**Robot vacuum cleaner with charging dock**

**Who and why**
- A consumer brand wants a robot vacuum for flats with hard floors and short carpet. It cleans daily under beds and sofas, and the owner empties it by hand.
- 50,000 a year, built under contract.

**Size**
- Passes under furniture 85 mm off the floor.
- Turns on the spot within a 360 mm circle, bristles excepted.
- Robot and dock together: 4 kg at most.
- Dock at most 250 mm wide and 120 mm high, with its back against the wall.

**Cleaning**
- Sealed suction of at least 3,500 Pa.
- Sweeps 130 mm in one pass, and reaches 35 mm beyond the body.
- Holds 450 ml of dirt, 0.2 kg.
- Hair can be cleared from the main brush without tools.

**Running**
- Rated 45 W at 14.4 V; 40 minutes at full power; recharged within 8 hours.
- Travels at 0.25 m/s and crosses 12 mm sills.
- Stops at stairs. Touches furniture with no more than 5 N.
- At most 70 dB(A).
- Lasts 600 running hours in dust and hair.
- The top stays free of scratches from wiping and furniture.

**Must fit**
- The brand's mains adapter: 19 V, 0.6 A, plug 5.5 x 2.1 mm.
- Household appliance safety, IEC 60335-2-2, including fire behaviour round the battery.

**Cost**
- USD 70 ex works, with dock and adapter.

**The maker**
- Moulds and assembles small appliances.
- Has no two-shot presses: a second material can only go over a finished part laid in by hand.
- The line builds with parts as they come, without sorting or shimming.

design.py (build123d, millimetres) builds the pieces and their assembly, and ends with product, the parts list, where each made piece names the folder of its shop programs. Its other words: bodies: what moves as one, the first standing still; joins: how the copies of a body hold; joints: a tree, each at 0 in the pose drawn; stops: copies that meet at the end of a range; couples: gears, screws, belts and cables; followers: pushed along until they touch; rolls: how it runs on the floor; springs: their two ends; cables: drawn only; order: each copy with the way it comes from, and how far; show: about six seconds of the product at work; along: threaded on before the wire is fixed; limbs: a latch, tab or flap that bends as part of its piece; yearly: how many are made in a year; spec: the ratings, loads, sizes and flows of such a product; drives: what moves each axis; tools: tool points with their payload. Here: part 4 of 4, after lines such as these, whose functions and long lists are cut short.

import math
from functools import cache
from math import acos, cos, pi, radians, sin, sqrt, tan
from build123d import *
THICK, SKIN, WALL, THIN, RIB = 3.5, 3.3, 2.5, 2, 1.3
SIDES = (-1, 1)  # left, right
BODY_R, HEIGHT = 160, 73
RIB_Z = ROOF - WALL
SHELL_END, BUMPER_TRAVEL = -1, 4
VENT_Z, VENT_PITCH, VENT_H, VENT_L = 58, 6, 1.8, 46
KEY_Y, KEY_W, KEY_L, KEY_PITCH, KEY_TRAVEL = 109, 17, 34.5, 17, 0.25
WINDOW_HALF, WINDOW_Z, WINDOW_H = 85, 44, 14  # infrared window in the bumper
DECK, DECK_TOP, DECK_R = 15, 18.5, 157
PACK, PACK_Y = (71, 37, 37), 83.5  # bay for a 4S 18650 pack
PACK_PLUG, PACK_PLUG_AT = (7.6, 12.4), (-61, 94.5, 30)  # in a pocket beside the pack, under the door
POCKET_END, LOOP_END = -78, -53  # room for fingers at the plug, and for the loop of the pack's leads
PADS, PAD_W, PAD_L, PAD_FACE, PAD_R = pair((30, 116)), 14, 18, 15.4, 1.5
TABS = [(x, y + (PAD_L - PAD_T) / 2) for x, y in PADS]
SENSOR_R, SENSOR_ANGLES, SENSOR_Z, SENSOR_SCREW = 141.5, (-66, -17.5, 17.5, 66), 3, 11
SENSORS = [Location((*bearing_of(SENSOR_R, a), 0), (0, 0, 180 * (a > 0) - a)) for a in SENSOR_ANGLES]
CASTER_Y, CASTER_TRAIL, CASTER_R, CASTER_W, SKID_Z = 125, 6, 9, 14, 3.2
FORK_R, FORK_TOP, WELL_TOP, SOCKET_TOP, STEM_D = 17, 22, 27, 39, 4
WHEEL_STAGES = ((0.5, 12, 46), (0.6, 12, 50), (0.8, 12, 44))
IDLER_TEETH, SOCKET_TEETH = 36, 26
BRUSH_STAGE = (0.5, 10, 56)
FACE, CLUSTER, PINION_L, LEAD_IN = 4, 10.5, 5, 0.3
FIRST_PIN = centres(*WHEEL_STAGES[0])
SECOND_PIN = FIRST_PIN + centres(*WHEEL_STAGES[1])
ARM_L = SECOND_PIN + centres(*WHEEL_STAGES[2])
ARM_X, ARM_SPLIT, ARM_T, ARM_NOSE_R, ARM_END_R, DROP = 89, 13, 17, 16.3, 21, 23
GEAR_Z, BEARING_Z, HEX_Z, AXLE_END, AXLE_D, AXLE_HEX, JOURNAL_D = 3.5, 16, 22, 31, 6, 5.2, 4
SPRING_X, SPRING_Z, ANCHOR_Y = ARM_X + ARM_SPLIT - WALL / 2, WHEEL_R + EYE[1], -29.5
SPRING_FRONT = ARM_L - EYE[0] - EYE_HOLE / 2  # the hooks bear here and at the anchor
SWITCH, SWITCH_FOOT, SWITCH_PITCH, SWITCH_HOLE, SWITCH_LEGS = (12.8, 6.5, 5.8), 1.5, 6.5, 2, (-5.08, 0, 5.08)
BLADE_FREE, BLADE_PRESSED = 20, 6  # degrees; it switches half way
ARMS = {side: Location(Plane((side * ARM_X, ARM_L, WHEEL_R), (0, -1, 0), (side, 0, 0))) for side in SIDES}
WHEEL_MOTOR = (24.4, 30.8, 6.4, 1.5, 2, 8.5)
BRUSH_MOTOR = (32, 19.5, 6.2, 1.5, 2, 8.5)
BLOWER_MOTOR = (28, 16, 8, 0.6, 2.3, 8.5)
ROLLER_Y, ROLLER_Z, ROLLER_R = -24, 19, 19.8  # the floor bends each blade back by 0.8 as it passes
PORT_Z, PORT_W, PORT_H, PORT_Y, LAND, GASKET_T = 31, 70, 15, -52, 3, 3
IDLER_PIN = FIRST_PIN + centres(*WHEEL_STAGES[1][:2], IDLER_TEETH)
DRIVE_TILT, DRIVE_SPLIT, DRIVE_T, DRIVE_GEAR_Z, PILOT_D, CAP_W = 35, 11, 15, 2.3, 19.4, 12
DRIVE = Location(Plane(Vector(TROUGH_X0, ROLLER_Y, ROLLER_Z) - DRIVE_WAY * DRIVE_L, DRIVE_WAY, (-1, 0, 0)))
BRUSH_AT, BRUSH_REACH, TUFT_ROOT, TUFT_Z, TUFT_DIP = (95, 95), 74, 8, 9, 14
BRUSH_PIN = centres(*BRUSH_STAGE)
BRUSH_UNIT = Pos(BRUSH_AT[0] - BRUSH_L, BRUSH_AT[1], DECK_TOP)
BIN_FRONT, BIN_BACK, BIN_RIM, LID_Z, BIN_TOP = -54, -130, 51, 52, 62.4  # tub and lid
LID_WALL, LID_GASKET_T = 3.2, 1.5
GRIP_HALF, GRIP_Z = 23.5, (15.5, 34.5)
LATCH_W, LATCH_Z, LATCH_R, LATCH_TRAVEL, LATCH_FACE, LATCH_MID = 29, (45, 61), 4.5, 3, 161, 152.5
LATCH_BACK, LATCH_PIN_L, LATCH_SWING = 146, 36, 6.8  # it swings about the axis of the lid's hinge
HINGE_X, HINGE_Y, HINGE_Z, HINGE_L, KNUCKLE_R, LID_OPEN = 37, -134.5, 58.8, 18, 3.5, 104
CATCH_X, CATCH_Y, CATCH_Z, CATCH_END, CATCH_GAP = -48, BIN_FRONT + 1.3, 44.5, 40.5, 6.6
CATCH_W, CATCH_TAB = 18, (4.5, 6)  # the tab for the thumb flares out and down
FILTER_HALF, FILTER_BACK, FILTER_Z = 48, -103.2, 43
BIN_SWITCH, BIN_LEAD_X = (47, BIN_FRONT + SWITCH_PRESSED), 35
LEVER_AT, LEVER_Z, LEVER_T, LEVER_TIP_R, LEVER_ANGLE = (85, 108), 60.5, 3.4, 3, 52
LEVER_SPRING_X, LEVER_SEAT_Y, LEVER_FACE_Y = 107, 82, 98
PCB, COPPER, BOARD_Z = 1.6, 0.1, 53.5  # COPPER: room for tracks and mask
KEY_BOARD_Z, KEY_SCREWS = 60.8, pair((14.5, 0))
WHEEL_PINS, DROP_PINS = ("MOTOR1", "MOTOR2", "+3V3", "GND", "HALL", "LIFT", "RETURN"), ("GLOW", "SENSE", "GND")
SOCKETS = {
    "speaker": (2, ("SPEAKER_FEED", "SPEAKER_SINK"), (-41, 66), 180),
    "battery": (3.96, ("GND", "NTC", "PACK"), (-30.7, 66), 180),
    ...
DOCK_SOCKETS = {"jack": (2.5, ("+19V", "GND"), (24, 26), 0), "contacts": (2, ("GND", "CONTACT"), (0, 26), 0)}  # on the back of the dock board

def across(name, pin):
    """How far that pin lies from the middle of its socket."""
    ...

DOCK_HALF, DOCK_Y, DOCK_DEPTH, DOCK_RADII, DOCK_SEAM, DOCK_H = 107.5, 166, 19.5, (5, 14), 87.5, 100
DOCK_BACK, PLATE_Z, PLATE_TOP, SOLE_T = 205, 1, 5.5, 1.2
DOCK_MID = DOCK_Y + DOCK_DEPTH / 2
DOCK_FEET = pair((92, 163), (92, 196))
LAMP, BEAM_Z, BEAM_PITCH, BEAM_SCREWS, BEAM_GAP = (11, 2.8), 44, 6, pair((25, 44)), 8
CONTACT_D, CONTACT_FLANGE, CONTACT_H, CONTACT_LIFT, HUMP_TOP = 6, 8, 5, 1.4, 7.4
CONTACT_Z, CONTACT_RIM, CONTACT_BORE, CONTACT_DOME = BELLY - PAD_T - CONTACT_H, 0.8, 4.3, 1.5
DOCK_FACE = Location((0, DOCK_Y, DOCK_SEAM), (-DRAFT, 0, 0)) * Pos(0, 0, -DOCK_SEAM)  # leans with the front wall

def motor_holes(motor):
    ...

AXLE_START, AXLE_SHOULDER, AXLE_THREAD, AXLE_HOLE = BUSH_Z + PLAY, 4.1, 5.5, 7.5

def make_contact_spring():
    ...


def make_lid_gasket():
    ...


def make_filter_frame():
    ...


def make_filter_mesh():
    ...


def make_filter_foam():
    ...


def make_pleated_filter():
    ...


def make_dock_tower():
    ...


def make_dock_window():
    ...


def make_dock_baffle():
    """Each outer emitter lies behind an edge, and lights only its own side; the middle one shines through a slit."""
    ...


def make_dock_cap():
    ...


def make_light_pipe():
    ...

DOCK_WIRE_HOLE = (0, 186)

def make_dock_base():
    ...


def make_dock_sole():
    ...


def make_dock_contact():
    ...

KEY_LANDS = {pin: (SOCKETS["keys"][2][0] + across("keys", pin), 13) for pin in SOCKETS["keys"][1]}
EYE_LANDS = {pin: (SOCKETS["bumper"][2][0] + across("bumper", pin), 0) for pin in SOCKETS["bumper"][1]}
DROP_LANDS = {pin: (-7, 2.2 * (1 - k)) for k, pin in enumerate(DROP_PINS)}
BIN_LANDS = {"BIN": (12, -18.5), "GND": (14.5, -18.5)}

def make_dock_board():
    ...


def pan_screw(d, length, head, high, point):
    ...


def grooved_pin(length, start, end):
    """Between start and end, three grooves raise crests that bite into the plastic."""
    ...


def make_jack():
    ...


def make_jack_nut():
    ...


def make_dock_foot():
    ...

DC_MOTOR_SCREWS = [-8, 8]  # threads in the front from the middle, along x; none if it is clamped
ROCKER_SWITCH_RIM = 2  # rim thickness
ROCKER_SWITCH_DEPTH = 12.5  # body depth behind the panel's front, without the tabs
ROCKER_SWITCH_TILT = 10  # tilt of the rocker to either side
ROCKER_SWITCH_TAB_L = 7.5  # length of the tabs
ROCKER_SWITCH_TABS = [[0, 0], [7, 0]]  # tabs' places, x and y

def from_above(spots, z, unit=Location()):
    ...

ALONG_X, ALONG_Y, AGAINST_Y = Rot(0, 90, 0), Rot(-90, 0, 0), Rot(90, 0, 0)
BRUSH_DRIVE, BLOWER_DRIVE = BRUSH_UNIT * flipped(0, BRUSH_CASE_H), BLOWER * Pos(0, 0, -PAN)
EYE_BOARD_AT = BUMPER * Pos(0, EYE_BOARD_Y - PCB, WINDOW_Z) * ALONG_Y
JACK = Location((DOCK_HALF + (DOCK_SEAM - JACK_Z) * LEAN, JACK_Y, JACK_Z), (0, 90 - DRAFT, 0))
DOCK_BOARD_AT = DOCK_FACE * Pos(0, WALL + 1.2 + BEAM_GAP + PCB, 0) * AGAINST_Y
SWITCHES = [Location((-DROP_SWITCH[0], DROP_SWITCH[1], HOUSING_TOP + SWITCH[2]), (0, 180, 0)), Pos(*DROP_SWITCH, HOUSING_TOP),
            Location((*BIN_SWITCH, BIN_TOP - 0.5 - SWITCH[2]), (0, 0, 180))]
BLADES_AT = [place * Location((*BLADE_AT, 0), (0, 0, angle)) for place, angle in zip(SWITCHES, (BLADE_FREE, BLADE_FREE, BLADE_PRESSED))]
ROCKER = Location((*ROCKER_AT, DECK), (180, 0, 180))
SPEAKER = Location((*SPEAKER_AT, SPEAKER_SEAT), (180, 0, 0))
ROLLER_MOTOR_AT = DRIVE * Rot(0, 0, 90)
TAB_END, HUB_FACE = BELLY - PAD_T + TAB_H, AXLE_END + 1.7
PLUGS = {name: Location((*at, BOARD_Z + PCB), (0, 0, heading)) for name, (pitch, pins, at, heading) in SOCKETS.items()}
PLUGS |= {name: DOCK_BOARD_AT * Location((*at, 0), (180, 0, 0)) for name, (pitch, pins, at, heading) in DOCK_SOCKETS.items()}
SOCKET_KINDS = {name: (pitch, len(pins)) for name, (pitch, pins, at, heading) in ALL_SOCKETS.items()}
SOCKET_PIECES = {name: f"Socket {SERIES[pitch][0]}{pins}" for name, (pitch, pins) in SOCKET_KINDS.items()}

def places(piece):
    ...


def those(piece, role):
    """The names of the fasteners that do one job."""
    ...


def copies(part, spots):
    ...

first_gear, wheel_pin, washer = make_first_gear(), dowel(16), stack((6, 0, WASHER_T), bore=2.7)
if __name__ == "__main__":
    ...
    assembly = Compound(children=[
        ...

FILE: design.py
        Pos(0, 0, LID_Z - LID_GASKET_T) * make_lid_gasket(),  # Lid gasket-1
        *copies(grooved_pin(HINGE_L, 4.5, HINGE_L - 4.5), [Pos(x - HINGE_L / 2, HINGE_Y, HINGE_Z) * ALONG_X for x in (-HINGE_X, HINGE_X)]),  # Hinge pin
        Location() * make_filter_frame(),  # Filter frame-1
        Pos(0, 0, FILTER_Z + 1.5) * make_filter_mesh(),  # Filter mesh-1
        Pos(0, 0, FILTER_Z + 2) * make_filter_foam(),  # Filter foam-1
        Pos(0, 0, FILTER_Z + 4) * make_pleated_filter(),  # Pleated filter-1
        Location() * make_dock_base(),  # Dock base-1
        Pos(0, 0, PLATE_Z) * make_dock_sole(),  # Dock sole-1
        *copies(make_dock_foot(), from_above(DOCK_FEET, 2.2)),  # Dock foot
        *copies(make_dock_contact(), from_above(PADS, CONTACT_Z)),  # Dock contact
        *copies(make_contact_spring(), from_above(PADS, PLATE_Z + SOLE_T)),  # Contact spring
        Location() * make_dock_tower(),  # Dock tower-1
        DOCK_FACE * make_dock_window(),  # Dock window-1
        DOCK_BOARD_AT * Pos(0, BEAM_Z, PCB) * make_dock_baffle(),  # Dock baffle-1
        DOCK_BOARD_AT * make_dock_board(),  # Dock board-1
        JACK * make_jack(),  # Jack-1
        JACK * Pos(0, 0, -THICK - 2) * make_jack_nut(),  # Jack nut-1
        Location() * make_dock_cap(),  # Dock cap-1
        Pos(0, DOCK_MID, DOCK_H - WALL) * make_light_pipe(),  # Light pipe-1
        *copies(pan_screw(2.9, 9.5, 5.5, 2.4, 2.3), places("Screw")),  # Screw
        *copies(pan_screw(2.2, 9.5, 4.2, 1.83, 1.76), places("Gear case screw")),  # Gear case screw
        *copies(pan_screw(2.2, 6.5, 4.2, 1.83, 1.76), places("Small screw")),  # Small screw
        *copies(pan_screw(2.5, 5, 5, 2.1, 0.3), places("Motor screw")),  # Motor screw
        *copies(washer, places("Washer")),  # Washer
        *copies(washer, places("Spring washer")),  # Spring washer
    ])


# ================================================================ product
def made(material, finish, *names, **more):
    return {name: {"folder": name.lower().replace(" ", "_"), "material": material, "finish": finish, **more} for name in names}


def unit(what, *parts):
    """One bought unit, and its parts: name, material, finish, grams."""
    return {name: {"bought": what, "material": material, "finish": finish, "grams": grams} for name, material, finish, grams in parts}


def motor_unit(name, what, holes, grams, rotor):
    parts = unit(what, (name, "steel", "zinc steel", grams), (f"{name} shaft", "steel", "steel", rotor))
    parts[name]["threads"] = [{"male": False, "d": 2.5, "pitch": 0.45, "from": [x, y, 0], "to": [x, y, -3]} for x, y in holes]
    return parts


def each(piece, count):
    return [f"{piece}-{k}" for k in range(1, count + 1)]


def microswitch(k):
    return [f"Microswitch{part}-{k}" for part in ("", " lever")]


def point(place, x=0, y=0, z=0):
    return list((place * Pos(x, y, z)).position)


def hinge(name, on, at, axis, **more):
    return {"name": name, "type": "hinge", "on": on, "moves": name, "at": list(at), "axis": axis, **more}


def slide(name, on, at, axis, travel, **more):
    return {"name": name, "type": "slide", "on": on, "moves": name, "at": list(at), "axis": axis, "range": travel, **more}


def mesh(follows, drive, ratio, follower, driver):
    return {"follows": follows, "drive": drive, "ratio": -ratio, "between": [follower, driver]}


def put(names, way=None, travel=80, **more):
    step = {"put": [names] if isinstance(names, str) else names, **more}
    return {**step, "from": way, "travel": travel} if way else step


def screw_motor(role, driven, way):
    return [put(names, way, 30) for names in (those("Spring washer", role), those("Motor screw", role), driven)]


def group(name, *steps):
    return {"group": name, "steps": list(steps)}


def lead(d, colour, *corners, on="chassis", to=None, ends=2):
    """A cable along these corners, each rounded to 3.6 diameters; its last stretch, or only its end, may lie on another body."""
    corners = [Vector(*corner) for corner in corners]
    ways = [(b - a).normalized() for a, b in zip(corners, corners[1:])]
    spots = [(corners[0], ways[0])]
    for corner, before, after in zip(corners[1:], ways, ways[1:]):
        reach = max(3.6 * d, 2.4) * tan(radians(before.get_angle(after)) / 2)
        spots += [(corner - before * reach, before), (corner + after * reach, after)]
    spots.append((corners[-1], ways[-1]))
    owners = [on] * (len(spots) - ends) + [to or on] * ends
    return {"d": d, "finish": f"{colour} plastic", "through": [[owner, list(spot), list(way)] for owner, (spot, way) in zip(owners, spots)]}


def plug(name, pin, out=5):
    """Where the lead of that pin leaves its plug, and its first corner."""
    return [point(PLUGS[name], across(name, pin), 2 + y, 2.5) for y in (0, out)]


def plumb(spot, rise):
    """The last corner of a lead that comes down onto a terminal, and its end."""
    return [(spot[0], spot[1], spot[2] + rise), spot]


X, Y, Z = [1, 0, 0], [0, 1, 0], [0, 0, 1]
LEFT, BACK, BELOW = [-1, 0, 0], [0, -1, 0], [0, 0, -1]
WHITE, BLACK, SMOKED, DOCK_BLACK = "#e4e4e4 plastic", "#161616 plastic", "#222224 plastic", "#232628 plastic"
WHEEL_UNIT = "brushed DC motor 370, 12 V, 6000 rpm, 2.5 mN m, with knurled shaft and Hall encoder"
MICROSWITCH = "subminiature microswitch 12.8 x 6.5 x 5.8 with hinge lever, 0.3 N, 1 A"
SOCKET_AMPS = {2: 2, 2.5: 3, 3.96: 10}
SOCKET_COPIES = {name: f"{piece}-{list(SOCKET_PIECES.values())[:k].count(piece)}" for k, (name, piece) in enumerate(SOCKET_PIECES.items(), 1)}
MAIN_SOCKETS, BEACON_SOCKETS = ([SOCKET_COPIES[name] for name in table] for table in (SOCKETS, DOCK_SOCKETS))

pieces = {
    **made("PC-ABS", WHITE, "Top shell", "Bumper"),
    **made("PC-ABS V0", BLACK, "Chassis", "Bottom cover", "Battery door"),
    **made("ABS", BLACK, "Bumper strip", "Left wheel housing", "Right wheel housing", "Roller housing",
           "Bin lid", "Dock baffle", "Dock sole", "Sensor holder", "Sensor hood"),
    **made("ABS", "#55585c plastic", "Wheel hub", "Roller core", "Blower scroll", "Blower cover", "Inlet duct", "Brush core"),
    **made("ABS", "#1479d8 plastic", "Latch", "Roller guard"),
    **made("ABS", DOCK_BLACK, "Dock base", "Dock tower", "Dock cap"),
    **made("PC", WHITE, "Key", "Sight pane"),
    **made("PC", SMOKED, "Bin tub", "Bin fascia", "Bumper window"),
    **made("PC", BLACK, "Drip tray"),
    **made("PC", "#1e2122 plastic", "Dock window"),
    **made("PC", "#2fd07a plastic", "Light pipe"),
    **made("PC", "clear", "Sensor lens"),
    **made("PA6-GF30", "#2c2c2e plastic", "Left gear case", "Right gear case", "Gear cover", "Roller gear case", "Roller gear cover",
           "Impeller", "Impeller shroud"),
    **made("acetal (POM)", BLACK, "Brush gear case", "Brush gear lid"),
    **made("acetal (POM)", "white plastic", "First gear", "Axle gear", "Socket gear", "Brush cluster", "Left lever", "Right lever", "Roller cap", "Caster roller"),
    **made("PA6", "#e8dfc0 plastic", "Wheel pinion", "Second gear", "Idler gear", "Brush gear"),
    **made("PA6", BLACK, "Caster fork"),
    **made("TPE", "#3a3a3c rubber", "Tyre", "Scraper", "Brush hub", "Filter frame"),
    **made("TPE", "#6f7f96 rubber", "Roller blades"),
    **made("silicone", "grey rubber", "Bin flap"),
    **made("foam", "dark grey foam", "Top tape", "Port gasket", "Duct gasket", "Lid gasket", "Exhaust foam", "Filter foam"),
    **made("felt", "grey felt", "Felt washer"),
    **made("brass C360", "brass", "Roller pinion", "Brush pinion"),
    **made("brass C260", "nickel", "Charging pad", set=True),
    **made("brass C260", "nickel", "Dock contact"),
    **made("cold-heading steel C10C", "zinc steel", "Caster stem"),
    **made("cold-heading steel C10C", "zinc steel", "Axle", threads=[{"male": False, "d": 2.5, "pitch": 0.45, "from": [0, 0, AXLE_END], "to": [0, 0, AXLE_END - AXLE_THREAD]}]),
    **made("stainless steel 304", "stainless steel", "Lever spring", "Latch spring", "Contact spring"),
    **made("spring steel", "steel", "Wheel spring"),
    **made("FR4", "green", "Main board", "Key board", "Obstacle board", "Drop board", "Dock board"),
    **unit("toughened glass 297 x 3, back-printed white, cut to size", ("Top plate", "glass", "#dedede paint", 515)),
    **unit("lithium-ion battery pack 4S 18650, 14.4 V 2600 mAh, with 10 A protection and thermistor", ("Battery pack", "steel", "#8fc66a plastic", 200)),
    **motor_unit("Wheel motor", WHEEL_UNIT, motor_holes(WHEEL_MOTOR), 50, 1.1),
    **unit(WHEEL_UNIT, ("Encoder board", "FR4", "green", 2), ("Encoder magnet", "ferrite", "dark grey", 1)),
    **motor_unit("Roller motor", "small brushed DC motor 385, 12 V, 9500 rpm", [(x, 0) for x in DC_MOTOR_SCREWS], 75.2, 0.48),
    **motor_unit("Brush motor", "brushed DC motor 500, 12 V, 5600 rpm, 1.4 mN m, knurled shaft", motor_holes(BRUSH_MOTOR), 44, 0.65),
    **motor_unit("Blower motor", "vented brushless motor 28 x 16 with driver (2.5 A limit) and speed signal, 14.4 V 30 W, 26000 rpm, knurled shaft", motor_holes(BLOWER_MOTOR), 45, 0.85),
    **unit(MICROSWITCH, ("Microswitch", "pbt", "black plastic", 0.55), ("Microswitch lever", "stainless steel", "stainless steel", 0.12)),
    **unit("snap-in panel socket with keyed plug, 3 pins at 3.96 mm, 10 A", ("Pack socket", "pa66", "white plastic", 1.6)),
    **unit("push-on clip receptacle 4.8 x 0.5, crimped", ("Receptacle", "brass", "tin", 0.4)),
    **unit("tactile switch 6 x 6 x 4.3, surface mount, 1.6 N", ("Key switch", "pa6", "black plastic", 0.25), ("Key switch button", "pom", "grey plastic", 0.025)),
    **unit("rectangular rocker switch 21 x 15, cut-out 19.2 x 13, 1-pole, 10 A", ("Master switch", "pa66", "black plastic", 3), ("Master switch rocker", "pa66", "red plastic", 1)),
    **unit("slotted optical switch 6.4 x 4.2, 3 mm gap", ("Optical gate", "pbt", "black plastic", 0.2)),
    **{piece: entry for name, (pitch, pins) in SOCKET_KINDS.items()
       for piece, entry in unit(f"side-entry socket with keyed plug, {pins} pins at {pitch} mm, {SOCKET_AMPS[pitch]} A",
                                (SOCKET_PIECES[name], "pa66", "white plastic", 0.04 * pins * pitch**2)).items()},
    **unit("small loudspeaker 28 x 5, 8 ohm, 0.5 W", ("Speaker basket", "zinc steel", "zinc steel", 5.2), ("Speaker cone", "paper or polyester film", "black", 0.16),
           ("Speaker gasket", "grey board", "grey", 0.08), ("Speaker terminals", "epoxy board with solder pads", "green", 0.03)),
    **unit("sintered bronze bush 4 x 8 x 3", ("Axle bush", "sintered bronze", "bronze", 1)),
    **unit("sintered bronze bush 12 x 16 x 6", ("Socket bush", "sintered bronze", "bronze", 3.5)),
    **unit("rubber grommet for an 8 mm hole, 8 x 5, 1.5 mm panel", ("Grommet", "rubber", "black rubber", 0.45)),
    **unit("nylon bristle tuft, 66 long", ("Bristle tuft", "nylon", "black plastic", 0.45)),
    **unit("nylon filter mesh, cut to size", ("Filter mesh", "nylon", "white fabric", 0.5)),
    **unit("pleated polyester filter 92 x 42 x 7", ("Pleated filter", "polyester fleece", "white fabric", 6)),
    **unit("self-adhesive rubber foot 8 x 2.2, 1 kg", ("Dock foot", "rubber", "black rubber", 0.1)),
    **unit("grooved pin 2 x 18, grooved in the middle", ("Hinge pin", "stainless steel", "stainless steel", 0.45)),
    **unit("grooved pin 2 x 36, grooved at one end", ("Latch pin", "stainless steel", "stainless steel", 0.9)),
    **unit("round wire snap ring 4.8 x 0.5", ("Stem clip", "spring steel", "steel", 0.02)),
    **unit("grooved pin 2 x 20, grooved at one end", ("Caster pin", "stainless steel", "stainless steel", 0.5)),
    **unit("panel nut M8 x 1, 11 across flats", ("Jack nut", "brass", "nickel", 1)),
    **{name: {"bought": size} for name, size in {
        "Screw": "TAPPING 2.9x9.5", "Gear case screw": "TAPPING 2.2x9.5", "Small screw": "TAPPING 2.2x6.5",
        "Motor screw": "ISO7045 M2.5x5", "Hub screw": "ISO7045 M2.5x6", "Washer": "ISO7089 M2.5", "Spring washer": "DIN137 M2.5",
        "Gear pin": "ISO2338 2x16", "Drive pin": "ISO2338 2x14", "Brush pin": "ISO2338 2x10", "Jack": "JACK 5.5x2.1",
        "Axle bearing outer": "BEARING 686", "Axle bearing inner": "BEARING 686", "Roller bearing outer": "BEARING 695", "Roller bearing inner": "BEARING 695"}.items()},
}
pieces["Jack nut"]["threads"] = [{"male": False, "d": 8, "pitch": 1, "from": [0, 0, 0], "to": [0, 0, 2]}]
pieces["Grommet"]["flexible"] = pieces["Stem clip"]["flexible"] = pieces["Speaker cone"]["flexible"] = True

bodies = {
    "chassis": ["Chassis-1"],
    "bumper": ["Bumper-1", "Bumper window-1", "Bumper strip-1", "Obstacle board-1", "Sensor hood-1", *those("Gear case screw", "strip"), *those("Small screw", "eyes")],
    "key": ["Key-1", *each("Key switch button", 2)],
    "master switch": ["Master switch rocker-1"],
    "bin switch": ["Microswitch lever-3"],
    "caster": ["Caster fork-1", "Caster stem-1", "Stem clip-1", "Caster pin-1"],
    "caster roller": ["Caster roller-1"],
    "roller": ["Roller core-1", "Roller blades-1", "Socket gear-1", "Roller bearing outer-1", "Felt washer-1"],
    "roller idler": ["Idler gear-1"],
    "roller first gear": ["First gear-3"],
    "roller rotor": ["Roller motor shaft-1", "Roller pinion-1"],
    "side brush": ["Brush gear-1", "Brush core-1", "Brush hub-1", *each("Bristle tuft", 3), *those("Small screw", "brush")],
    "brush cluster": ["Brush cluster-1"],
    "brush rotor": ["Brush motor shaft-1", "Brush pinion-1"],
    "impeller": ["Blower motor shaft-1", "Impeller-1", "Impeller shroud-1"],
    "bin": ["Bin tub-1", "Bin fascia-1", "Drip tray-1", "Bin flap-1", "Latch spring-1", "Latch pin-1", *each("Sight pane", 2)],
    "latch": ["Latch-1"],
    "bin lid": ["Bin lid-1", "Lid gasket-1", "Filter frame-1", "Filter mesh-1", "Filter foam-1", "Pleated filter-1", *each("Hinge pin", 2)],
    "dock": ["Dock base-1", "Dock sole-1", "Dock tower-1", "Dock window-1", "Dock baffle-1", "Dock board-1", "Dock cap-1", "Light pipe-1", "Jack-1", "Jack nut-1",
             *BEACON_SOCKETS, *each("Dock foot", 4), *each("Contact spring", 2), *those("Screw", "dock"), *those("Small screw", "beams")],
}
joins = [
    ["Top tape-1", "Top shell-1", "glue"], ["Top plate-1", "Top tape-1", "glue"], ["Bumper window-1", "Bumper-1", "glue"],
    ["Speaker gasket-1", "Chassis-1", "glue"], ["Master switch-1", "Chassis-1", "snap"], ["Microswitch-3", "Top shell-1", "glue"],
    ["Pack socket-1", "Chassis-1", "snap"],
    *([name, "Bottom cover-1", "stake"] for name in each("Charging pad", 2)),  # by a folded tab, not an upset head
    *([f"Receptacle-{k}", f"Charging pad-{k}", "clamp"] for k in (1, 2)),  # pulled off to free the bottom cover
    *([name, "Key board-1", "solder"] for name in each("Key switch", 2)),
    *([name, "Main board-1", "solder"] for name in each("Optical gate", 2) + MAIN_SOCKETS),
    *([name, "Dock board-1", "solder"] for name in BEACON_SOCKETS),
    *([name, f"Sensor holder-{k // 2 + 1}", "glue"] for k, name in enumerate(each("Sensor lens", 8))),
    ["Caster stem-1", "Caster fork-1", "press"], ["Caster pin-1", "Caster fork-1", "press"], ["Stem clip-1", "Caster stem-1", "snap"],
    ["Roller pinion-1", "Roller motor shaft-1", "press"], ["Socket bush-1", "Roller gear case-1", "press"],
    *([name, "Roller gear case-1", "press"] for name in each("Drive pin", 2)),
    ["Roller blades-1", "Roller core-1", "overmould"], ["Roller bearing outer-1", "Roller core-1", "press"], ["Roller bearing inner-1", "Roller cap-1", "press"],
    ["Scraper-1", "Roller guard-1", "overmould"], ["Port gasket-1", "Roller housing-1", "glue"],
    ["Roller guard-1", "Chassis-1", "snap"], ["Roller guard-1", "Bottom cover-1", "snap"],
    ["Brush pinion-1", "Brush motor shaft-1", "press"], ["Brush pin-1", "Brush gear case-1", "press"], ["Brush gear lid-1", "Brush gear case-1", "press"],
    *(["Brush hub-1", name, "overmould"] for name in ("Brush core-1", *each("Bristle tuft", 3))),
    ["Impeller-1", "Blower motor shaft-1", "press"], ["Impeller shroud-1", "Impeller-1", "weld"], ["Inlet duct-1", "Blower cover-1", "weld"],
    ["Duct gasket-1", "Inlet duct-1", "glue"],
    ["Bin fascia-1", "Bin tub-1", "weld"], ["Drip tray-1", "Bin tub-1", "weld"], ["Bin flap-1", "Bin tub-1", "snap"], ["Filter frame-1", "Bin lid-1", "press"],
    *([name, "Bin lid-1", "press"] for name in each("Hinge pin", 2)), ["Lid gasket-1", "Bin lid-1", "glue"], ["Latch pin-1", "Bin tub-1", "press"],
    ["Dock sole-1", "Dock base-1", "weld"], ["Dock window-1", "Dock tower-1", "glue"], ["Light pipe-1", "Dock cap-1", "glue"],
    *([name, "Dock base-1", "glue"] for name in each("Dock foot", 4)),
]
BIN_OUT, RUN, CLEAR_OF_DOCK = {"latch": LATCH_SWING, "bin": -120}, 260, 80
CATCH_OPEN = {"catch": 4}
joints = [
    slide("bumper", "chassis", (0, BODY_R, WINDOW_Z), Y, [-BUMPER_TRAVEL, 0]),  # struck off centre it also floats 3 aside, and moves one lever only
    # the key rocks on its two switches: a finger on either end presses one of them
    slide("key", "chassis", (0, KEY_Y, HEIGHT), Z, [-KEY_TRAVEL, 0], holds_by=["Key switch button-1", "Key switch-1"]),
    hinge("master switch", "chassis", point(ROCKER, z=ROCKER_SWITCH_RIM / 2), Y, range=[-2 * ROCKER_SWITCH_TILT, 0], holds_by=["Master switch rocker-1", "Master switch-1"]),
    hinge("bin switch", "chassis", point(BLADES_AT[2], z=SWITCH[2] / 2), Z, range=[0, BLADE_FREE - BLADE_PRESSED]),
    hinge("caster", "chassis", (0, CASTER_Y, WELL_TOP), Z),
    hinge("caster roller", "caster", (0, CASTER_Y - CASTER_TRAIL, CASTER_R), X),
    hinge("roller", "chassis", (0, ROLLER_Y, ROLLER_Z), X),
    hinge("roller idler", "chassis", point(DRIVE, IDLER_PIN, 0, DRIVE_SPLIT), X),
    hinge("roller first gear", "chassis", point(DRIVE, FIRST_PIN, 0, FACE), X),
    hinge("roller rotor", "chassis", point(DRIVE), X),
    hinge("side brush", "chassis", (*BRUSH_AT, DECK_TOP), Z),
    hinge("brush cluster", "chassis", point(BRUSH_UNIT, BRUSH_PIN, 0, FACE), Z),
    hinge("brush rotor", "chassis", point(BRUSH_DRIVE), Z),
    hinge("impeller", "chassis", point(BLOWER_DRIVE), Z),
    slide("bin", "chassis", (0, BIN_BACK, DECK_TOP), Y, [BIN_OUT["bin"], 0], comes_out=True, after={"latch": LATCH_SWING}),
    hinge("latch", "bin", (0, HINGE_Y, HINGE_Z), X, range=[0, LATCH_SWING]),
    hinge("bin lid", "bin", (0, HINGE_Y, HINGE_Z), X, range=[0, LID_OPEN], after=BIN_OUT | CATCH_OPEN, holds_by="hand"),
    slide("dock", "chassis", (0, DOCK_Y, PLATE_TOP), Y, [0, RUN], loose=True),  # it stands by itself on the floor, and the robot drives off it
]
stops = [
    {"joint": "bumper", "at": 0, "between": ["Bumper strip-1", "Chassis-1"]}, {"joint": "bumper", "at": -BUMPER_TRAVEL, "between": ["Bumper strip-1", "Chassis-1"]},
    {"joint": "latch", "at": 0, "between": ["Latch-1", "Bin fascia-1"]}, {"joint": "latch", "at": LATCH_SWING, "between": ["Latch-1", "Bin fascia-1"]},
    {"joint": "bin", "at": 0, "between": ["Bin tub-1", "Chassis-1"]},
]
couples = [
    mesh("roller idler", "roller", SOCKET_TEETH / IDLER_TEETH, "Idler gear-1", "Socket gear-1"),
    mesh("roller first gear", "roller idler", IDLER_TEETH / WHEEL_STAGES[1][1], "First gear-3", "Idler gear-1"),
    mesh("roller rotor", "roller first gear", WHEEL_STAGES[0][2] / WHEEL_STAGES[0][1], "Roller pinion-1", "First gear-3"),
    mesh("brush cluster", "side brush", BRUSH_STAGE[2] / BRUSH_STAGE[1], "Brush cluster-1", "Brush gear-1"),
    mesh("brush rotor", "brush cluster", BRUSH_STAGE[2] / BRUSH_STAGE[1], "Brush pinion-1", "Brush cluster-1"),
]
followers = [{"joint": "bin switch", "between": ["Microswitch lever-3", "Bin lid-1"], "toward": 1}]  # a spring inside each microswitch lifts its lever
springs = [{"copy": "Latch spring-1", "from": ["bin", [0, -LATCH_MID, GRIP_Z[1] + THIN]], "to": ["latch", [0, -LATCH_MID, LATCH_Z[0]]]}]
drives = [
    {"joint": "roller", "by": ["Roller motor-1", "Roller motor shaft-1"], "rated": 0.05, "peak": 0.2, "speed": 6600},
    {"joint": "side brush", "by": ["Brush motor-1", "Brush motor shaft-1"], "rated": 0.03, "peak": 0.12, "speed": 900},
    {"joint": "impeller", "by": ["Blower motor-1", "Blower motor shaft-1"], "rated": 0.008, "peak": 0.013, "speed": 156000},
]
arm_groups = []

for k, (side, hand) in enumerate(zip(SIDES, ("left", "right")), 1):
    arm, place, out, inward = f"{hand} arm", ARMS[side], [side, 0, 0], [-side, 0, 0]
    case, housing, lever = (f"{hand.title()} {piece}-1" for piece in ("gear case", "wheel housing", "lever"))
    pins, trains = each("Gear pin", 2 * k)[-2:], [f"{hand} {name}" for name in ("wheel", "second gear", "first gear", "rotor")]
    gears = [f"{piece}-{k}" for piece in ("Axle gear", "Second gear", "First gear", "Wheel pinion")]
    motor = [f"{piece}-{k}" for piece in ("Wheel motor", "Encoder board", "Wheel motor shaft", "Encoder magnet")]
    bearing = [f"Axle bearing outer-{k}", f"Axle bearing inner-{k}"]
    bodies |= {
        arm: [case, f"Gear cover-{k}", f"Axle bush-{k}", bearing[0], *motor[:2], *pins, *those("Gear case screw", side), *those("Motor screw", side),
              *those("Spring washer", side)],
        trains[0]: [gears[0], bearing[1], *(f"{piece}-{k}" for piece in ("Axle", "Wheel hub", "Tyre", "Hub screw")), *those("Spring washer", ("hub", side))],
        trains[1]: [gears[1]], trains[2]: [gears[2]], trains[3]: [gears[3], *motor[2:]],
        f"{hand} drop switch": [f"Microswitch lever-{k}"], f"{hand} lever": [lever], f"{hand} contact": [f"Dock contact-{k}"]}
    joins += [[a, b, "press"] for a, b in ((pins[0], case), (pins[1], case), (f"Axle bush-{k}", case), (bearing[0], f"Gear cover-{k}"), (gears[3], motor[2]))]
    joins += [[f"Tyre-{k}", f"Wheel hub-{k}", "overmould"], [gears[0], f"Axle-{k}", "overmould"]]
    joints += [hinge(arm, "chassis", point(place), X, range=[0, DROP], lifted=True),
               *(hinge(name, arm, point(place, s, 0, GEAR_Z + 2), X) for name, s in zip(trains, (ARM_L, SECOND_PIN, FIRST_PIN, 0))),
               hinge(f"{hand} drop switch", "chassis", point(BLADES_AT[k - 1], z=SWITCH[2] / 2), [0, 0, side], range=[BLADE_PRESSED - BLADE_FREE, 0]),
               hinge(f"{hand} lever", "chassis", (side * LEVER_AT[0], LEVER_AT[1], LEVER_Z), [0, 0, -side], range=[0, 7]),
               slide(f"{hand} contact", "dock", (*PADS[k - 1], CONTACT_Z), Z, [0, CONTACT_LIFT])]
    stops += [{"joint": arm, "at": angle, "between": [case, housing]} for angle in (0, DROP)]
    stops += [{"joint": f"{hand} lever", "at": 0, "between": [lever, "Top shell-1"]}]
    couples += [mesh(trains[n + 1], trains[n], stage[2] / stage[1], gears[n + 1], gears[n]) for n, stage in enumerate(reversed(WHEEL_STAGES))]
    followers += [{"joint": f"{hand} drop switch", "between": [f"Microswitch lever-{k}", case], "toward": 1},
                  {"joint": f"{hand} lever", "between": [lever, "Bumper-1"], "toward": -1},
                  {"joint": f"{hand} contact", "between": [f"Dock contact-{k}", f"Charging pad-{k}", "Bottom cover-1"], "toward": 1}]
    springs += [{"copy": f"Wheel spring-{k}", "from": ["chassis", [side * SPRING_X, ANCHOR_Y, SPRING_Z]], "to": [arm, [side * SPRING_X, SPRING_FRONT, SPRING_Z]]},
                {"copy": f"Lever spring-{k}", "from": ["chassis", [side * LEVER_SPRING_X, LEVER_SEAT_Y, LEVER_Z + LEVER_T / 2]],
                 "to": [f"{hand} lever", [side * LEVER_SPRING_X, LEVER_FACE_Y, LEVER_Z + LEVER_T / 2]]},
                {"copy": f"Contact spring-{k}", "from": ["dock", [*PADS[k - 1], PLATE_Z + SOLE_T]], "to": [f"{hand} contact", [*PADS[k - 1], CONTACT_Z + CONTACT_H - 1]]}]
    drives += [{"joint": trains[0], "by": [motor[0], motor[2]], "rated": 0.1, "peak": 0.4, "speed": 540}]
    arm_groups += [
        group(f"{hand} axle", put(f"Axle-{k}"), put(gears[0], inward, 20)),
        group(f"{hand} tyre", put(f"Wheel hub-{k}"), put(f"Tyre-{k}", out, 30)),
        group(arm, put(case), put([f"Axle bush-{k}", *pins], out, 30), put(motor, inward, 30), *screw_motor(side, gears[3], out),
              put([gears[2], f"@{hand} axle"], out, 30), put(gears[1], out, 30), put(f"Gear cover-{k}", out, 30), put(bearing, out, 30),
              put(those("Gear case screw", side), out, 30), put(f"@{hand} tyre", out, 30),
              put(those("Spring washer", ("hub", side)), out, 20), put(f"Hub screw-{k}", out, 20))]

order = [
    *arm_groups,
    group("caster", put("Caster fork-1"), put("Caster stem-1", BELOW, 40), put("Caster roller-1", BELOW, 30), put("Caster pin-1", X, 30), put("Stem clip-1", Z, 10)),
    group("roller drive", put("Roller gear case-1"), put(["Socket bush-1", *each("Drive pin", 2)], LEFT, 30), put(["Roller motor-1", "Roller motor shaft-1"], X, 30),
          *screw_motor("drive", "Roller pinion-1", LEFT), put(["First gear-3", "Socket gear-1"], LEFT, 30), put("Idler gear-1", LEFT, 30),
          put("Roller gear cover-1", LEFT, 20), put(those("Gear case screw", "drive"), LEFT, 20)),
    group("roller", put("Roller core-1"), put("Roller blades-1", X, 170), put("Felt washer-1", LEFT, 20), put(["Roller bearing outer-1", "Roller bearing inner-1"], X, 20), put("Roller cap-1", X, 20)),
    group("head", put("Roller housing-1"), put("Port gasket-1", BACK, 20), put("@roller", BELOW, 50), put("@roller drive", LEFT, 70), put(those("Small screw", "drive"), LEFT, 30)),
    group("brush drive", put("Brush gear case-1"), put("Brush pin-1", BELOW, 20), put(["Brush motor-1", "Brush motor shaft-1"], Z, 20),
          *screw_motor("brush", "Brush pinion-1", BELOW), put("Brush cluster-1", BELOW, 20), put("Brush gear-1", BELOW, 20), put("Brush gear lid-1", BELOW, 30)),
    group("brush", put("Brush core-1"), put("Brush hub-1", Z, 20), put(each("Bristle tuft", 3), Z, 20)),
    group("impeller", put("Impeller-1"), put("Impeller shroud-1", Z, 20)),
    group("duct", put("Blower cover-1"), put("Inlet duct-1", Z, 20), put("Duct gasket-1", BACK, 20)),
    group("blower", put("Blower scroll-1"), put(each("Grommet", 3), Z, 20), put(["Blower motor-1", "Blower motor shaft-1"], BELOW, 20),
          *screw_motor("blower", "@impeller", Z), put("@duct", Z, 20), put(those("Small screw", "scroll"), Z, 20)),
    group("main board", put("Main board-1"), put(each("Optical gate", 2) + MAIN_SOCKETS, Z, 20)),
    group("dock board", put("Dock board-1"), put(BEACON_SOCKETS, Y, 20)),
    *(group(f"drop sensor {k}", put(f"Sensor holder-{k}"), put(each("Sensor lens", 2 * k)[-2:], Z, 20)) for k in range(1, 5)),
    group("key board", put("Key board-1"), put(each("Key switch", 2) + each("Key switch button", 2), Z, 20)),
    group("top", put("Top shell-1"), put("Key-1", BELOW, 60), put("@key board", BELOW, 60), put(those("Small screw", "keys"), BELOW, 60),
          put(microswitch(3), BELOW, 60), put(["Left lever-1", "Right lever-1"], BELOW, 60), put(each("Lever spring", 2), BELOW, 60),
          put(those("Washer", "levers"), BELOW, 60), put(those("Small screw", "levers"), BELOW, 60)),
    group("bumper", put("Bumper-1"), put("Bumper window-1", BACK, 170), put("Sensor hood-1", BACK, 170), put("Obstacle board-1", BACK, 170),
          put(those("Small screw", "eyes"), BACK, 170)),
    group("belly", put("Bottom cover-1"), put(each("Charging pad", 2), BELOW, 20)),
    group("guard", put("Roller guard-1"), put("Scraper-1", BELOW, 20)),
    group("filter", put("Filter frame-1"), put("Filter mesh-1", Z, 20), put("Filter foam-1", Z, 20), put("Pleated filter-1", Z, 20)),
    group("lid", put("Bin lid-1"), put("Lid gasket-1", BELOW, 30), put("@filter", BELOW, 30)),
    group("fascia", put("Bin fascia-1"), put(each("Sight pane", 2), Y, 60)),
    group("bin", put("Bin tub-1"), put("Bin flap-1", path=[[0, -6, 0], [0, 0, 50]]), put("Latch-1", Z, 30), put("Latch pin-1", X, 130),
          put("@lid", Z, 30), put("Hinge pin-1", LEFT, 110), put("Hinge pin-2", X, 110),
          put("Latch spring-1", BELOW, 40), put("@fascia", BACK, 60), put("Drip tray-1", BELOW, 30)),
    group("beacon", put("Dock window-1"), put("Dock baffle-1", Y, 20), put("@dock board", Y, 20), put(those("Small screw", "beams"), Y, 20)),
    group("dock tower", put("Dock tower-1"), put("Jack-1", X, 30), put("Jack nut-1", path=[[-12, 0, 0], [0, 0, -30]]), put("@beacon", path=[[0, 2.2, 0], [0, 0, -100]])),
    group("dock cap", put("Dock cap-1"), put("Light pipe-1", BELOW, 30)),
    group("dock", put("Dock base-1"), put(each("Dock contact", 2), BELOW, 20), put(each("Contact spring", 2), BELOW, 20), put("Dock sole-1", BELOW, 20),
          put("@dock tower", Z, 100), put("@dock cap", Z, 30), put(those("Screw", "dock"), BELOW, 110), put(each("Dock foot", 4), BELOW, 20)),
    put("Chassis-1"),
    put("@caster", BELOW),
    put(["Master switch-1", "Master switch rocker-1", "Pack socket-1"], BELOW), put([f"Speaker {part}-1" for part in ("basket", "cone", "gasket", "terminals")], Z),
    put([f"@drop sensor {k}" for k in range(1, 5)], Z), put(each("Drop board", 4), Z), put(those("Small screw", "sensors"), Z),
    put(["@left arm", "@right arm"], Z), put(["Left wheel housing-1", "Right wheel housing-1"], Z), put(those("Screw", "housings"), Z),
    put("@head", Z), put(those("Screw", "head"), Z),
    put(each("Wheel spring", 2), Z), put(microswitch(1) + microswitch(2), Z),
    put("@brush drive", Z), put(those("Screw", "brush case"), Z),
    put("@blower", Z), put(those("Washer", "blower"), Z), put(those("Small screw", "blower"), Z),
    put("@belly", BELOW), put(those("Screw", "cover"), BELOW), put(each("Receptacle", 2), Z),
    put("@main board", Z), put(those("Screw", "board"), Z), put("Exhaust foam-1", Z),
    put("@bin", BACK, 120),
    put("@top", Z), put(those("Screw", "shell"), BELOW),
    put("@bumper", Y, 180), put("Bumper strip-1", BELOW), put(those("Gear case screw", "strip"), BELOW),
    put("Battery pack-1", BELOW), put("Battery door-1", BELOW), put(those("Screw", "door"), BELOW),
    put("@guard", BELOW), put("@brush", BELOW), put(those("Small screw", "brush"), BELOW),
    put("Top tape-1", Z), put("Top plate-1", Z),
    put("@dock", Y, 120),
]

# Rails
#   14.4 V, 3.3 A at work and 7 A at peak: battery pack, over a 7 A fuse and the master switch; switch, plugs and leads bear 10 A;
#     feeds all motors and the converter
#   19 V, 0.6 A: mains adapter (not drawn) at the dock's jack; over a fuse, the left contact and the left pad to the charger, and back by the right ones.
#     The charger limits itself to 16.8 V and 0.5 A, and feeds the 14.4 V rail, so it also starts a robot whose pack is flat
#   3.3 V, 1 A: step-down converter on the main board; controller, radio, gyro, sensors and speaker
#   3.3 V, 0.1 A, pulsed by the controller (GLOW): emitters of the drop boards and optical gates, which are read lit and dark
# Loads and inputs, each with its socket
#   wheel motors: one H-bridge each, limited to 0.7 A; their Hall encoders and drop switches go to inputs, on the "wheel" sockets
#   roller motor: an H-bridge, limited to 2.5 A, on "roller"
#   side brush motor: a low-side switch with shunt and free-wheeling diode, on "side brush"
#   blower motor: its own driver, limited to 2.5 A, on "blower" with speed command and speed signal
#   drop boards, obstacle board, key board with the bin switch: inputs, on "drop", "bumper" and "keys"
#   speaker: a transistor, on "speaker"; optical gates: on the main board itself
# The controller pulses the 12 V motors down from the pack's voltage. The master switch cuts all drives. No axis has a brake.
RUN_Z, OVER_Z, POWER_Z, RIBBON_Z = BOARD_Z + PCB + 2.5, 62.4, 48, KEY_BOARD_Z + PCB + 0.3
POCKET = Pos(*PACK_PLUG_AT)

cables = [
    lead(1.2, "red", *plug("roller", "ROLLER2", 17), (-22, 36, RUN_Z), (-27, 17, RUN_Z + 2), point(ROLLER_MOTOR_AT, 9.1, 1.4, -41.5)),
    lead(1.2, "black", *plug("roller", "ROLLER1", 15.5), (-29, 36, RUN_Z), (-29, 26, RUN_Z), (-29, 26, 43), point(ROLLER_MOTOR_AT, -9.1, 1.4, -41.5)),
    *(lead(1.2, colour, *plug("blower", pin, 6 + 2.5 * n), (52 - 2.5 * n, 44, RUN_Z), (52 - 2.5 * n, 44, 26 + 1.3 * n), point(BLOWER_DRIVE, 13.2, 4.7, 1.3 * n - 11))
      for n, (pin, colour) in enumerate((("VM", "red"), ("GND", "black"), ("BLOWER", "blue"), ("TACHO", "yellow")))),
    lead(1, "red", *plug("side brush", "VM", 3.8), (48, 137.8, RUN_Z), (48, 121, RUN_Z), (62, 112, 52), point(BRUSH_DRIVE, 0, -10.9, -20.8)),
    lead(1, "black", *plug("side brush", "BRUSH_SINK", 5), (49.3, 139, RUN_Z), (49.3, 121.5, RUN_Z), (66, 112, 52), (66, 92, 52), point(BRUSH_DRIVE, 0.5, 10.4, -20.8)),
    *(lead(0.6, "white", *plug("keys", pin, 2.6), *((x, y, z) for y, z in ((136.6, 36), (141.6, 36), (141.6, RIBBON_Z), (KEY_Y + land, RIBBON_Z))))
      for pin, (x, land) in KEY_LANDS.items()),  # its loop lets the top shell be lifted to unplug it
    *(lead(0.6, "white", *plug("bumper", pin, 4), (x, 138, 33.5), *(point(EYE_BOARD_AT, x, drop, -0.3) for drop in (WINDOW_Z - 33.5, y)), to="bumper")
      for pin, (x, y) in EYE_LANDS.items()),
]
for n, (name, pin, colour) in enumerate((("battery", "GND", "black"), ("battery", "NTC", "yellow"), ("battery", "PACK", "red"),
                                         ("master switch", "FUSED", "red"), ("master switch", "VM", "red"))):
    start, x = plug(name, pin, 6 + 1.75 * n), -73 - 1.75 * n
    way = [*start, (start[1][0] - 8, start[1][1], POWER_Z), (x, start[1][1], POWER_Z)]
    if name == "battery":
        pack_x, y, z = point(POCKET, 0, -across(name, pin))
        cables += [lead(1.6, colour, *way, (x, y, POWER_Z), *plumb((pack_x, y, z + 8), POWER_Z - z - 8)),
                   lead(1.6, colour, (pack_x, y, z - 10), (pack_x, y, 13), (LOOP_END + 4.5, y, 13), (LOOP_END + 4.5, y, 42), (-PACK[0] / 2, y, 42))]  # long enough to plug in first
    else:
        tab = point(ROCKER, *ROCKER_SWITCH_TABS[n - 3], -ROCKER_SWITCH_DEPTH - ROCKER_SWITCH_TAB_L)
        cables += [lead(1.6, colour, *way, (x, (88, 79)[n - 3], POWER_Z), *plumb(tab, POWER_Z - tab[2]))]
for k, (side, hand, colour) in enumerate(zip(SIDES, ("left", "right"), ("red", "black"))):
    shift, slack = side * 0.7, ([(-8, 130, 46)], [(-12, 112, 49), (22, 110, 46)])[k]
    for n, (pin, core) in enumerate(zip(DROP_PINS, ("red", "white", "black"))):
        flank, nose = (point(SENSORS[m], *DROP_LANDS[pin], DECK_TOP + SENSOR_Z + PCB) for m in ((0, 1), (3, 2))[k])
        start = plug(f"{hand} nose drop", pin, 5.3)
        cables += [lead(0.8, core, *plug(f"{hand} side drop", pin, 40), *plumb(flank, 19 + n)), lead(0.8, core, *start, (*start[1][:2], 47 + n), *plumb(nose, 12))]
    land, lead_x = BIN_LANDS[("BIN", "GND")[k]], BIN_LEAD_X + side * 0.45
    feed, outlet = plug("jack", ("+19V", "GND")[k], 10 - 2 * side), plug("contacts", ("CONTACT", "GND")[k], 9.5)
    cables += [
        *(lead(0.9, core, *plug(f"{hand} wheel", pin, 14 - n), (side * (72 - n), 63.5 + n, RUN_Z),
               *plumb(point(ARMS[side], -8 - 0.7 * n, side * -5, -WHEEL_MOTOR[1] - 5.1 - n * 0.55), 13), to=f"{hand} arm")
          for n, pin, core in zip((2, 1, 0, -1, -2), WHEEL_PINS, ("red", "black", "orange", "grey", "yellow"))),
        *(lead(0.9, "blue", *plug(f"{hand} wheel", pin, out), *(point(SWITCHES[k], x, y, SWITCH[2] / 2) for x, y in way))
          for pin, out, way in (("RETURN", 19.5, ((-12.4, -4.4), (SWITCH_LEGS[0] - 0.25, -4.4))), ("LIFT", 17.5, ((-14.4, -6.4), (-3.5, -6.4), (SWITCH_LEGS[1], -5))))),
        lead(1, colour, *plug("pads", ("DOCK", "GND")[k], 4), (-26 + side, 138, 47.5 + 1.5 * side), *slack, *plumb((*TABS[k], TAB_END + 7), 16)),
        lead(0.9, "blue", *((x, y, RIBBON_Z + 0.15) for x, y in ((land[0], KEY_Y + land[1]), (land[0], 82 + shift))),
             *((lead_x, y, RIB_Z - 0.7) for y in (68 + shift, -14)), *(point(SWITCHES[2], SWITCH_LEGS[1 - k], y, SWITCH[2] / 2) for y in (-12, -5))),
        lead(0.9, colour, *plug("speaker", ("SPEAKER_FEED", "SPEAKER_SINK")[k], 5 + shift), (-60 + shift, 42 - shift, OVER_Z), (-60 + shift, -40.3 - shift, OVER_Z),
             (-114 + shift, -40.3 - shift, OVER_Z), *plumb(point(SPEAKER, side * 1.35, -8.9, -3.9), 20)),
        lead(1, colour, *(point(JACK, -side * 2, 0, z) for z in (-13, -18)), *((x, 185, feed[1][2]) for x in (84, 40)), *feed[::-1], on="dock"),
        # the loop reaches the board while the tower is held above its posts
        lead(1, colour, *outlet, *((side * x, 183, z) for x, z in ((10, outlet[1][2]), (10, 72), (17.5, 72), (17.5, 10.2))),
             *((side, DOCK_WIRE_HOLE[1] + 1.5, z) for z in (10.2, 2.85)), (side * 6, 176, 2.85), (PADS[k][0], 152, 2.85),
             (PADS[k][0], PADS[k][1] + 3.1, CONTACT_Z - 0.5), on="dock", to=f"{hand} contact", ends=1)]

product = {
    "name": "Slim robot vacuum with charging dock",
    "yearly": 50000,
    "pieces": pieces, "bodies": bodies, "joins": joins, "joints": joints, "stops": stops, "couples": couples,
    "followers": followers, "springs": springs, "drives": drives, "cables": cables, "order": order,
    "limbs": [{"name": "catch", "of": "Bin lid-1", "at": [CATCH_X, CATCH_Y + 0.9, BIN_TOP - 2.5], "axis": X, "range": [0, CATCH_OPEN["catch"]],
               "box": [[CATCH_X - CATCH_W / 2 - 1, CATCH_Y - 1.2, CATCH_END - CATCH_TAB[1] - 1], [CATCH_X + CATCH_W / 2 + 1, CATCH_Y + CATCH_TAB[0] + 2, BIN_TOP - 2.5]]}],
    "rolls": {"along": Y, "wheels": [["left wheel", "Tyre-1"], ["right wheel", "Tyre-2"], ["caster roller", "Caster roller-1"]]},
    "tools": [{"on": "Bin tub-1", "at": [0, (BIN_FRONT + BIN_BACK) / 2, PORT_Z], "payload_kg": 0.2}],
    "show": [
        {"move": {"key": -KEY_TRAVEL}, "seconds": 0.3},
        {"move": {"key": 0, "roll": -RUN, "dock": RUN}, "seconds": 1.1},
        {"move": {"roll": -CLEAR_OF_DOCK, "dock": CLEAR_OF_DOCK, "side brush": 1080, "roller": -2880, "impeller": 5760}, "seconds": 2, "steady": True},
        {"move": {"roll": 0, "dock": 0}, "seconds": 0.5},
        {"move": {"bumper": -BUMPER_TRAVEL}, "seconds": 0.3},
        {"move": {"bumper": 0, "latch": LATCH_SWING}, "seconds": 0.3},
        {"move": {"bin": BIN_OUT["bin"]}, "seconds": 0.9},
        {"move": CATCH_OPEN, "seconds": 0.2},
        {"move": {"bin lid": 100}, "seconds": 0.8}],
    "spec": {"size": [2 * BODY_R, None, DOCK_H], "volts": 14.4, "watts": 45,
             "grams": 3500,
             "flows": [{"of": "air", "in": [0, ROLLER_Y - ROLLER_R - 1, ROLLER_Z], "out": [146, -50, VENT_Z - 2 * VENT_PITCH]}]},
}
